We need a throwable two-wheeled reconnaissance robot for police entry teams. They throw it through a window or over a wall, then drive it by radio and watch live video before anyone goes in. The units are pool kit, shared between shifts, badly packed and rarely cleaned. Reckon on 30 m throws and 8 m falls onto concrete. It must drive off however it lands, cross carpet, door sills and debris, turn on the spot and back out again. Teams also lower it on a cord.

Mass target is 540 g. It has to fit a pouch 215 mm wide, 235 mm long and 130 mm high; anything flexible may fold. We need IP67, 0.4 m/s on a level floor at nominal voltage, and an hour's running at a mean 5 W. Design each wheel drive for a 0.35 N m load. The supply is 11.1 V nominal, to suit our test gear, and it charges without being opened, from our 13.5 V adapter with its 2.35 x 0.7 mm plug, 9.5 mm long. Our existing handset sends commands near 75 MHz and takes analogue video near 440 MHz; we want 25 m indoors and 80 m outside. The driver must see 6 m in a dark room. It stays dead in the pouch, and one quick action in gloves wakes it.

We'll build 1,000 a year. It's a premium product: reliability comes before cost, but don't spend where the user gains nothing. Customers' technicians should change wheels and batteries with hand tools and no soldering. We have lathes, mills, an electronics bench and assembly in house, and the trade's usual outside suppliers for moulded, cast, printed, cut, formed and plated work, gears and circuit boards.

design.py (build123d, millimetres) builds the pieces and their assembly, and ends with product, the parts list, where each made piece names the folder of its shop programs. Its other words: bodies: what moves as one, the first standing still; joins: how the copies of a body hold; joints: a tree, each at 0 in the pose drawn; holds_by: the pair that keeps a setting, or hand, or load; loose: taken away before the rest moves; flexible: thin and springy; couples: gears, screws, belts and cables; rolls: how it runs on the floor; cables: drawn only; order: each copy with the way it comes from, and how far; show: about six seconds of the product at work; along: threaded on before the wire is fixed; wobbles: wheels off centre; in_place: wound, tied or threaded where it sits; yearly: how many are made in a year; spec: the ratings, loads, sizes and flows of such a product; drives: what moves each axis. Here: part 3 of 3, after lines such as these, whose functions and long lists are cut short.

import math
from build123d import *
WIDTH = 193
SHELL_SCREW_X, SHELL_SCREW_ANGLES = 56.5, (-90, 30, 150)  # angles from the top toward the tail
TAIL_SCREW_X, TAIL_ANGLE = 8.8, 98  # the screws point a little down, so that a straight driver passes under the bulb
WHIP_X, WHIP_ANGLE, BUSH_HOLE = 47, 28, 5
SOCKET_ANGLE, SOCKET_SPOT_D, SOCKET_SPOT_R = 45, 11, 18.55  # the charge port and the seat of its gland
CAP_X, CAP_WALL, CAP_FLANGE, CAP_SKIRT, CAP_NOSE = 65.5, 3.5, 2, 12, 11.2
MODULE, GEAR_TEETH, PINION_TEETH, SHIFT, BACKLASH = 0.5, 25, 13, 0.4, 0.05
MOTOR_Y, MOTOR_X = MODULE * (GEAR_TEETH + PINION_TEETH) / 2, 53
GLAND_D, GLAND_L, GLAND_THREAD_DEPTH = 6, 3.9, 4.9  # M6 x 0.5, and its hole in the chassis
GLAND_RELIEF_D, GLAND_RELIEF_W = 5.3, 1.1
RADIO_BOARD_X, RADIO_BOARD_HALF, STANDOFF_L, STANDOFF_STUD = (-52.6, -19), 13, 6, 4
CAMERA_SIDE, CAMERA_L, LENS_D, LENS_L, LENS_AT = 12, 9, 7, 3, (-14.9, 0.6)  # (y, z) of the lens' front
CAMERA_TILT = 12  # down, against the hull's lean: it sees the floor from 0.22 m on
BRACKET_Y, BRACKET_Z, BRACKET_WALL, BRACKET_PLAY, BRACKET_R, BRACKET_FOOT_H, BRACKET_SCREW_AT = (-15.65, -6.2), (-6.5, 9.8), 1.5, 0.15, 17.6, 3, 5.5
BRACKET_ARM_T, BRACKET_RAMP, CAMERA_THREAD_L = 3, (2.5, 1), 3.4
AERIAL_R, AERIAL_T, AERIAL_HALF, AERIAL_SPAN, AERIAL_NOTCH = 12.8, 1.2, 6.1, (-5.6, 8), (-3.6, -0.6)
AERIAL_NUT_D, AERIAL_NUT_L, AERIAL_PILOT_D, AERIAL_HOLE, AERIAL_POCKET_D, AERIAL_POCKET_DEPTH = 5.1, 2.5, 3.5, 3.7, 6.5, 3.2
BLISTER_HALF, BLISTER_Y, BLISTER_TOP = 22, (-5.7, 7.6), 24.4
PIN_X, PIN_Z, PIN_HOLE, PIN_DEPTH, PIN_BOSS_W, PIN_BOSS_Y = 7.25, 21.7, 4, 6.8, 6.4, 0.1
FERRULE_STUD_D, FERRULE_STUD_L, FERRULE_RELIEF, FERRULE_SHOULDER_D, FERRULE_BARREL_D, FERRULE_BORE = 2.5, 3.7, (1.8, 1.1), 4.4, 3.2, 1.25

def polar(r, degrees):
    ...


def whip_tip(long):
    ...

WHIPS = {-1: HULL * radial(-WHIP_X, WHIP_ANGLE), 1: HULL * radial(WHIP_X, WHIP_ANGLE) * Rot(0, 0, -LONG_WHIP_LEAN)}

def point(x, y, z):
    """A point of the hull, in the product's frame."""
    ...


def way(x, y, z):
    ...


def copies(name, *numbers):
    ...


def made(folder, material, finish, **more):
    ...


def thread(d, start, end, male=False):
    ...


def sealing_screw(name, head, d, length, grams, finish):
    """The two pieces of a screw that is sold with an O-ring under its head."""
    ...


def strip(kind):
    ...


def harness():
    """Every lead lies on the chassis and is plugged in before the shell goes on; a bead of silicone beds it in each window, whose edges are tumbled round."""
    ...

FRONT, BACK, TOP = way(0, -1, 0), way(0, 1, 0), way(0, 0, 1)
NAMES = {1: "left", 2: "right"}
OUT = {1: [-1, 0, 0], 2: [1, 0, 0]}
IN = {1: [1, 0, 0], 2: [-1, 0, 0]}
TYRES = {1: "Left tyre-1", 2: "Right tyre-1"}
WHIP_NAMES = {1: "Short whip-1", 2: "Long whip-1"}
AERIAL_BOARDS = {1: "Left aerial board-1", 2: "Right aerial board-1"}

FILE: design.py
WHIP_WAY, SOCKET_WAY, TAIL_WAY, CAMERA_TOP, CAMERA_BACK = (way(0, *reversed(polar(1, a))) for a in (WHIP_ANGLE, SOCKET_ANGLE, TAIL_ANGLE, -CAMERA_TILT, 90 - CAMERA_TILT))


def opposite(direction):
    return [-v for v in direction]


def put(names, direction=None, travel=15):
    names = [names] if isinstance(names, str) else names
    return {"put": names, "from": direction, "travel": travel} if direction else {"put": names}


def moulded_on(name):
    return {"put": [name], "in_place": "poured"}  # injected or pressed round its insert in a mould


def sealed(name, numbers, direction):
    """Sealing screws go in with their O-rings on."""
    return [put([f"{name}-{k}", f"{name} seal-{k}"], direction) for k in numbers]


def motor_steps(n):
    return [
        put(f"Cap dowel-{n}", OUT[n]),
        {"group": f"{NAMES[n]} motor", "steps": [put([f"Gearmotor-{n}", f"Motor shaft-{n}"]), put(f"Pinion-{n}", OUT[n])]},
        put(f"@{NAMES[n]} motor", BACK, 25),
        put(f"Motor clamp-{n}", BACK, 25),
        put(copies("Clamp screw", 2 * n - 1, 2 * n), BACK),
    ]


def aerial_steps(n):
    return [
        {"group": f"{NAMES[n]} aerial", "steps": [put(AERIAL_BOARDS[n]), put(f"Aerial nut-{n}", opposite(WHIP_WAY))]},
        put(f"@{NAMES[n]} aerial", WHIP_WAY),
        put(copies("Aerial screw", 2 * n - 1, 2 * n), WHIP_WAY),
    ]


def drive_steps(n):
    return [
        {"group": f"{NAMES[n]} drive", "steps": [
            put(f"End cap-{n}"),
            put(f"Flanged bush-{n}", IN[n], 20),
            put(f"Shaft seal-{n}", OUT[n]),
            put(f"Cap O-ring-{n}", IN[n]),
            *([put("Shell key-1", BACK)] if n == 2 else []),
            {"group": f"{NAMES[n]} shaft", "steps": [put(f"Wheel shaft-{n}"), put(f"Thrust washer-{n}", IN[n], 25)]},
            put(f"@{NAMES[n]} shaft", OUT[n], 25),
            *[put(name, IN[n]) for name in (f"Clutch collar-{n}", f"Clutch shim-{n}", *copies("Disc spring", 2 * n - 1, 2 * n), f"Clutch plate-{2 * n - 1}", f"Output gear-{n}", f"Clutch plate-{2 * n}")],
            put(f"Clutch clip-{n}", BACK, 25),
        ]},
        put(f"@{NAMES[n]} drive", OUT[n], 25),
        *sealed("Cap screw", (2 * n - 1, 2 * n), OUT[n]),
    ]


def whip_steps(n):
    tip = WHIPS[2 * n - 3] * whip_tip(n == 2)
    return [
        {"group": f"{NAMES[n]} whip", "steps": [
            put(WHIP_NAMES[n]),
            put(f"Whip ferrule-{n}", opposite(WHIP_WAY)),
            moulded_on(f"Whip bush-{n}"),
            put(f"Whip tip-{n}", [round(v, 5) for v in Plane(tip).z_dir]),
        ]},
        put(f"@{NAMES[n]} whip", WHIP_WAY),
    ]


def wheel_steps(n):
    return [
        {"group": f"{NAMES[n]} wheel", "steps": [put(f"Tyre mount-{n}"), moulded_on(TYRES[n])]},
        put(f"@{NAMES[n]} wheel", OUT[n], 35),
        put(f"Wheel nut-{n}", OUT[n]),
    ]


GEARMOTOR = "planetary gear motor 15 mm, 12 V 3 W, 69:1, 200 rpm free, 0.14 N m rated, 0.25 N m peak, output on two ball races, suppression capacitor at the brushes"
WIRE_ROPE = "nylon-coated stainless wire rope 7 x 7, 1.2 mm, 1.8 over the coat"
BLACK_ANODISED, BLACK_STEEL, URETHANE = "black anodised", "blackened steel", "#25272b plastic"

product = {
    "name": "Recon Scout XT throwable robot",
    "yearly": 1000,
    "pieces": {
        "Shell": made("shell", "titanium grade 2", "#25272b paint"),
        "Chassis": made("chassis", "aluminium 7075-T6", "aluminium"),
        "End cap": made("end_cap", "aluminium 7075-T6", BLACK_ANODISED),
        "Camera window": made("camera_window", "PC", "clear"),
        "Motor clamp": made("motor_clamp", "aluminium 7075-T6", "aluminium"),
        "Pinion": made("pinion", "alloy steel 42CrMo4", BLACK_STEEL),
        "Output gear": made("output_gear", "alloy steel 42CrMo4", BLACK_STEEL),
        "Clutch plate": made("clutch_plate", "phosphor bronze", "bronze"),
        "Wheel shaft": made("wheel_shaft", "stainless steel 420", BLACK_STEEL),
        "Thrust washer": made("thrust_washer", "phosphor bronze", "bronze"),
        "Tyre mount": made("tyre_mount", "aluminium 7075-T6", BLACK_ANODISED),
        "Left tyre": made("left_tyre", "TPU", URETHANE),
        "Right tyre": made("right_tyre", "TPU", URETHANE),
        "Tail": made("tail", "TPU", URETHANE),
        "Tail weight": made("tail_weight", "stainless steel 304", "stainless steel"),
        "Tail sleeve": made("tail_sleeve", "stainless steel 303", BLACK_STEEL),
        "Camera bracket": made("camera_bracket", "PA12", "black plastic"),
        "Blister": made("blister", "aluminium 6061-T6", BLACK_ANODISED),
        "Blister lens": made("blister_lens", "PC", "clear"),
        "Activation pin": made("activation_pin", "stainless steel 303", "stainless steel"),
        "Whip ferrule": made("whip_ferrule", "brass C360", "nickel"),
        "Whip bush": made("whip_bush", "rubber EPDM", "black rubber"),
        "Charge gland": made("charge_gland", "stainless steel 303", BLACK_STEEL, threads=[thread(GLAND_D, (0, 0, -GLAND_L), (0, 0, -GLAND_RELIEF_W), male=True)]),
        "Battery holder": made("battery_holder", "aluminium 7075-T6", "aluminium"),
        "Battery pad": made("battery_pad", "foam", "dark grey foam"),
        "Battery end pad": made("battery_end_pad", "foam", "dark grey foam"),
        "Battery liner": made("battery_liner", "foam", "dark grey foam"),
        "Main board": made("main_board", "FR4", "green plastic"),
        "Radio board": made("radio_board", "FR4", "green plastic"),
        "Blister board": made("blister_board", "FR4", "black plastic"),
        "Left aerial board": made("left_aerial_board", "FR4", "green plastic"),
        "Right aerial board": made("right_aerial_board", "FR4", "green plastic"),
        "Gearmotor": {"bought": GEARMOTOR, "material": "steel", "finish": "steel", "grams": 26},
        "Motor shaft": {"bought": GEARMOTOR, "material": "steel", "finish": "steel", "grams": 0.6},
        "Battery": {"bought": "lithium polymer battery pack 3S, 11.1 V 450 mAh, with balancing protection board and thermistor", "material": "lithium polymer", "finish": "blue plastic", "grams": 33},
        "Camera": {"bought": "monochrome camera module 12 x 12, 60 degree lens, composite video, 5 V 0.4 W", "material": "plastic", "finish": "black plastic", "grams": 2,
                   "threads": [thread(2, (0, BRACKET_SCREW_AT, CAMERA_SIDE / 2), (0, BRACKET_SCREW_AT, CAMERA_SIDE / 2 - CAMERA_THREAD_L))]},
        "Charge socket": {"bought": "sealed DC charge socket 2.35 x 0.7, IP67 unmated, 15 V 1 A, with insulated round body and flying leads", "material": "PBT", "finish": "black plastic", "grams": 0.3},
        "Socket seal": {"bought": "silicone sealing ring 2.5 x 4 x 2, 40 Shore A", "material": "silicone", "finish": "black rubber", "grams": 0.02},
        "Gland O-ring": {"bought": "ORING 6x1", "material": "rubber NBR"},
        "Dust cap": {"bought": "tethered silicone dust cap for a 2.35 DC socket", "material": "silicone", "finish": "black rubber", "grams": 0.16},
        "Radio socket": strip("upright socket strip 1 x 4"),
        "Radio plug": strip("pin strip 1 x 4"),
        "Blister socket": {"bought": "surface-mount right-angle target for spring-loaded contacts 1 x 3, 2 pitch, gold, 2 A", "material": "LCP", "finish": "black plastic", "grams": 0.15},
        "Blister plug": {"bought": "surface-mount spring-loaded connector 1 x 3, 2 pitch, 4.8 high free, stroke 1.4, gold, 2 A", "material": "LCP", "finish": "black plastic", "grams": 0.12},
        "Aerial nut": {"bought": "surface-mount solder nut M2.5, 5.1 x 2.5 with pilot, tinned steel", "material": "steel", "finish": "tin", "grams": 0.34,
                       "threads": [thread(FERRULE_STUD_D, (0, 0, AERIAL_T - 0.1), (0, 0, -AERIAL_NUT_L))]},
        "Flanged bush": {"bought": "flanged composite bush 8 x 10 x 9.5, flange 15", "material": "mild steel strip with sintered bronze and PTFE lining", "finish": "tin-plated steel", "grams": 2.75},
        "Shaft seal": {"bought": "spring-energised rotary shaft seal 8 x 12 x 2.4", "material": "PTFE", "finish": "white plastic", "grams": 0.3, "flexible": True},
        "Disc spring": {"bought": "disc spring DIN 2093 A, 12.5 x 6.2 x 0.7, 660 N", "material": "spring steel 51CrV4", "finish": "phosphated, dark grey", "grams": 0.51, "flexible": True},
        "Standoff": {"bought": "male-female hexagon standoff M2 x 6 + 4, 4 across flats, brass", "material": "brass", "finish": "brass", "grams": 0.7,
                     "threads": [thread(2, (0, 0, 0), (0, 0, -STANDOFF_STUD), male=True), thread(2, (0, 0, STANDOFF_L), (0, 0, STANDOFF_L - 4.5))]},
        "Clutch collar": {"bought": "shim ring 6 x 12 x 1, steel, DIN 988", "material": "steel strip, cold rolled", "finish": "steel", "grams": 0.666},
        "Clutch shim": {"bought": "shim ring 6 x 12 x 0.3, steel, DIN 988", "material": "steel strip, cold rolled", "finish": "steel", "grams": 0.2},
        "Short whip": {"bought": f"{WIRE_ROPE}, cut to 101", "material": "stainless steel 316", "finish": "black plastic", "grams": 0.8, "flexible": True},
        "Long whip": {"bought": f"{WIRE_ROPE}, cut to 203", "material": "stainless steel 316", "finish": "black plastic", "grams": 1.5, "flexible": True},
        "Whip tip": {"bought": "heat-shrink end cap 1.8 x 9", "material": "polyolefin", "finish": "black plastic", "grams": 0.02},
        "Pull loop": {"bought": f"{WIRE_ROPE}, cut to 105, closed into a loop by a crimped sleeve after threading", "material": "stainless steel 316", "finish": "black plastic", "grams": 1.2},
        "Pin magnet": {"bought": "MAGNET 3x2"},
        "Pin O-ring": {"bought": "ORING 2.5x1", "material": "rubber NBR"},
        "Tail O-ring": {"bought": "ORING 3x0.8", "material": "rubber NBR"},
        "Cap O-ring": {"bought": "ORING 33.5x1.5", "material": "rubber NBR"},
        "Blister gasket": {"bought": "moulded silicone O-ring, 50 Shore A, cord 1.2, 122 round", "material": "silicone", "finish": "black rubber", "grams": 0.16},
        "Cap dowel": {"bought": "ISO2338 2x6"},
        "Shell key": {"bought": "ISO2338 1.5x4"},
        "Blister dowel": {"bought": "ISO2338 1.5x4"},
        "Clutch clip": {"bought": "DIN6799 4"},
        "Wheel nut": {"bought": "ISO4035 M5", "material": "stainless steel A2", "finish": BLACK_STEEL},
        # The charge gland, the wheel nuts and every screw and standoff go in with threadlocker, which is not among the joins
        **sealing_screw("Shell screw", "button head", 3, 4, 0.38, "stainless steel"),
        **sealing_screw("Cap screw", "socket cap", 2.5, 8, 0.55, "stainless steel"),
        **sealing_screw("Blister screw", "socket cap", 2, 6, 0.29, BLACK_STEEL),
        **sealing_screw("Tail screw", "socket cap", 3, 10, 0.85, BLACK_STEEL),
        "Clamp screw": {"bought": "ISO4762 M2x5"},
        "Holder screw": {"bought": "ISO4762 M2x6"},
        "Camera screw": {"bought": "ISO4762 M2x10"},
        "Bracket screw": {"bought": "ISO4762 M2x4"},
        "Board screw": {"bought": "ISO4762 M2x4"},
        "Aerial screw": {"bought": "ISO4762 M2x4"},
    },

    "bodies": {
        "hull": ["Shell-1"],
        **{f"{NAMES[n]} wheel": [TYRES[n], *[f"{name}-{n}" for name in ("Tyre mount", "Wheel nut", "Wheel shaft", "Output gear", "Clutch collar", "Clutch shim", "Clutch clip", "Thrust washer")],
                                 *copies("Clutch plate", 2 * n - 1, 2 * n), *copies("Disc spring", 2 * n - 1, 2 * n)] for n in NAMES},
        **{f"{NAMES[n]} pinion": [f"Motor shaft-{n}", f"Pinion-{n}"] for n in NAMES},
        "pin": ["Activation pin-1", "Pin magnet-1", "Pin O-ring-1", "Pull loop-1"],
    },
    "joins": [
        *[[f"{name}-{n}", f"End cap-{n}", "press"] for n in NAMES for name in ("Flanged bush", "Shaft seal")],
        *[[f"Cap dowel-{n}", "Chassis-1", "press"] for n in NAMES],
        *[[f"Pinion-{n}", f"Motor shaft-{n}", "glue"] for n in NAMES],
        *[[f"Motor clamp-{n}", f"Gearmotor-{n}", "clamp"] for n in NAMES],
        *[[TYRES[n], f"Tyre mount-{n}", "overmould"] for n in NAMES],
        *[[f"Whip ferrule-{n}", WHIP_NAMES[n], "crimp"] for n in NAMES],
        *[[f"Whip tip-{n}", WHIP_NAMES[n], "glue"] for n in NAMES],  # shrunk on, with its own hot-melt lining
        *[[f"Whip bush-{n}", f"Whip ferrule-{n}", "overmould"] for n in NAMES],
        *[[f"Aerial nut-{n}", AERIAL_BOARDS[n], "solder"] for n in NAMES],
        *[[f"{name}-1", f"{carrier} board-1", "solder"] for name, carrier in (("Radio socket", "Main"), ("Blister socket", "Main"), ("Radio plug", "Radio"), ("Blister plug", "Blister"))],
        ["Tail-1", "Tail weight-1", "overmould"],
        ["Camera window-1", "Shell-1", "glue"],
        ["Shell key-1", "End cap-2", "glue"],
        ["Charge socket-1", "Chassis-1", "glue"],
        *[[name, "Blister-1", "glue"] for name in ("Blister lens-1", "Blister board-1", *copies("Blister dowel", 1, 2))],
        ["Battery pad-1", "Chassis-1", "glue"],
        *[[name, "Battery-1", "glue"] for name in ("Battery pad-2", *copies("Battery liner", 1, 2), *copies("Battery end pad", 1, 2))],
        ["Pin magnet-1", "Activation pin-1", "glue"],
        ["Pull loop-1", "Activation pin-1", "linked"],
    ],
    "joints": [
        *[{"name": f"{NAMES[n]} wheel", "type": "hinge", "on": "hull", "moves": f"{NAMES[n]} wheel", "at": point((2 * n - 3) * (CAP_X + 4), 0, 0), "axis": [1, 0, 0]} for n in NAMES],
        *[{"name": f"{NAMES[n]} pinion", "type": "hinge", "on": "hull", "moves": f"{NAMES[n]} pinion", "at": point((2 * n - 3) * MOTOR_X, MOTOR_Y, 0), "axis": [1, 0, 0]} for n in NAMES],
        {"name": "pin", "type": "slide", "on": "hull", "moves": "pin", "at": point(PIN_X, BLISTER_Y[1], PIN_Z), "axis": BACK, "range": [0, 12], "loose": True, "holds_by": ["Pin O-ring-1", "Blister-1"]},
    ],
    "couples": [{"follows": f"{NAMES[n]} pinion", "drive": f"{NAMES[n]} wheel", "ratio": -GEAR_TEETH / PINION_TEETH, "between": [f"Pinion-{n}", f"Output gear-{n}"]} for n in NAMES],
    # The gearhead gives 0.14 N m, and 185 rpm free on 11.1 V; then 25:13, less a fifth in mesh, bushes and seal. The wheels roll on their bent paddles, and 87 rpm is 0.46 m/s.
    # The current limit sets the peak, which is 0.25 N m at the gearhead; the clutch slips above it, at 0.40 N m. In reverse the controller ramps gently, and eases off when the gyroscope feels the tail lift.
    "drives": [{"joint": f"{NAMES[n]} wheel", "by": [f"Gearmotor-{n}", f"Motor shaft-{n}"], "rated": 0.2, "peak": 0.385, "speed": 520, "brake": False} for n in NAMES],
    "rolls": {"along": [0, -1, 0], "wheels": [[f"{NAMES[n]} wheel", TYRES[n]] for n in NAMES], "wobbles": True},  # the wheels are centred, but the axle rises and falls from paddle to paddle
    # Rails, all on the main board:
    #   VBAT 11.1 V, 2 A fuse: the battery, with its own protection and balancing; three leads (plus, thermistor, minus) to J1.
    #   CHARGE 13.5 V, 0.25 A: a mains adapter, through the socket's two leads, J4 and a diode to the charger U7, which works with the pin in. It charges to 12.57 V (4.19 a cell),
    #     stops at a tenth of its current, and pauses while the pack's thermistor is under 0 or over 40 degrees C.
    #   5 V, 0.3 A: converter U1, from VBAT. Feeds the camera (ribbon to J7, which returns the video; it has four ways, so that it can't be swapped with the battery's plug) and the radio board (plugged onto J6, with video and commands).
    #   3.3 V, 20 mA: regulator U2, from 5 V. Feeds the controller and the gyroscope.
    # Motors, 0.94 A each at stall: a DRV8870 bridge each on VBAT, limited to 0.59 A (the gearhead's peak); the controller reads both shunts, and after a second cuts a jammed motor back to
    #   its rated 0.37 A. Two leads each from J2 and J3, plugs and wire good for 2 A. No brakes or encoders.
    # Blister: its three sprung contacts reach through the shell to the pads of J5 (VBAT, ground, RUN), for the Hall switch, the light sensor and the infrared lamps: 25 mA, 31 on a full pack.
    # Stop: the pin's magnet pulls RUN low, which stops the converter and so puts both bridges to sleep; a lost blister does the same.
    # Aerials: a coax from each radio module to its aerial board, whose coil and capacitor tune the whip. The board's screws bond the braid to the chassis, and the tail screws bond that
    #   to the shell, which is the counterpoise.
    "cables": harness(),
    "order": [
        put("Chassis-1"),
        put("Charge socket-1", SOCKET_WAY),
        *motor_steps(1), *motor_steps(2),
        *aerial_steps(1), *aerial_steps(2),
        {"group": "battery", "steps": [put("Battery-1"), put("Battery pad-2", FRONT), put("Battery liner-1", opposite(TOP)), put("Battery liner-2", TOP),
                                       *[put(f"Battery end pad-{n}", OUT[n]) for n in NAMES]]},
        put("Battery pad-1", FRONT, 25), put("@battery", FRONT, 25), put("Battery holder-1", FRONT, 25), put(copies("Holder screw", 1, 2, 3, 4), FRONT, 25),
        {"group": "main board", "steps": [put("Main board-1"), put("Radio socket-1", FRONT), put("Blister socket-1", BACK)]},
        put("@main board", FRONT, 25), put(copies("Standoff", 1, 2, 3), FRONT),
        {"group": "camera", "steps": [put("Camera bracket-1"), {"put": ["Camera-1"], "path": [[round((LENS_L + 0.3) * v, 4) for v in CAMERA_BACK], [20, 0, 0]]}, put("Bracket screw-1", CAMERA_TOP)]},
        put("@camera", FRONT, 20), put(copies("Camera screw", 1, 2), FRONT, 20),
        {"group": "radio", "steps": [put("Radio board-1"), put("Radio plug-1", BACK)]},
        put("@radio", FRONT), put(copies("Board screw", 1, 2, 3), FRONT),
        *drive_steps(2),
        {"group": "shell", "steps": [put("Shell-1"), {"put": ["Camera window-1"], "path": [[round(4 * v, 4) for v in BACK], [-70, 0, 0]]}]},
        put("@shell", OUT[1], 140),
        *drive_steps(1),
        *[step for k, a in enumerate(SHELL_SCREW_ANGLES) for step in sealed("Shell screw", (k + 1, k + 4), way(0, *reversed(polar(1, a))))],
        *whip_steps(1), *whip_steps(2),
        {"group": "gland", "steps": [put("Charge gland-1"), put(["Gland O-ring-1", "Socket seal-1"], opposite(SOCKET_WAY))]},
        put("@gland", SOCKET_WAY), put("Dust cap-1", SOCKET_WAY),
        {"group": "blister board", "steps": [put("Blister board-1"), put("Blister plug-1", opposite(TOP))]},
        {"group": "blister", "steps": [put("Blister-1"), put("Blister lens-1", FRONT), put("@blister board", opposite(TOP)), put(["Blister gasket-1", *copies("Blister dowel", 1, 2)], opposite(TOP))]},
        put("@blister", TOP), *sealed("Blister screw", (1, 2), TOP),
        {"group": "tail", "steps": [put("Tail weight-1"), moulded_on("Tail-1"), put(copies("Tail sleeve", 1, 2), TAIL_WAY), put(copies("Tail O-ring", 1, 2), opposite(TAIL_WAY))]},
        put("@tail", TAIL_WAY), *sealed("Tail screw", (1, 2), TAIL_WAY),
        *wheel_steps(1), *wheel_steps(2),
        {"group": "pin", "steps": [put("Activation pin-1"), put("Pin magnet-1", FRONT), put("Pin O-ring-1", FRONT), {"put": ["Pull loop-1"], "in_place": "threaded"}]},
        put("@pin", BACK),
    ],
    "show": [
        {"move": {"pin": 12}, "seconds": 0.8},
        {"light": True, "seconds": 0.4},
        {"move": {"roll": 500}, "seconds": 2},
        {"move": {"roll": 0}, "seconds": 3},
    ],
    "spec": {"size": [WIDTH, None, None], "grams": 540, "volts": 11.1, "watts": 5, "ip": 67, "run_hours": 1,
             "loads": [{"joint": f"{NAMES[n]} wheel", "newton_metres": 0.35} for n in NAMES]},
}
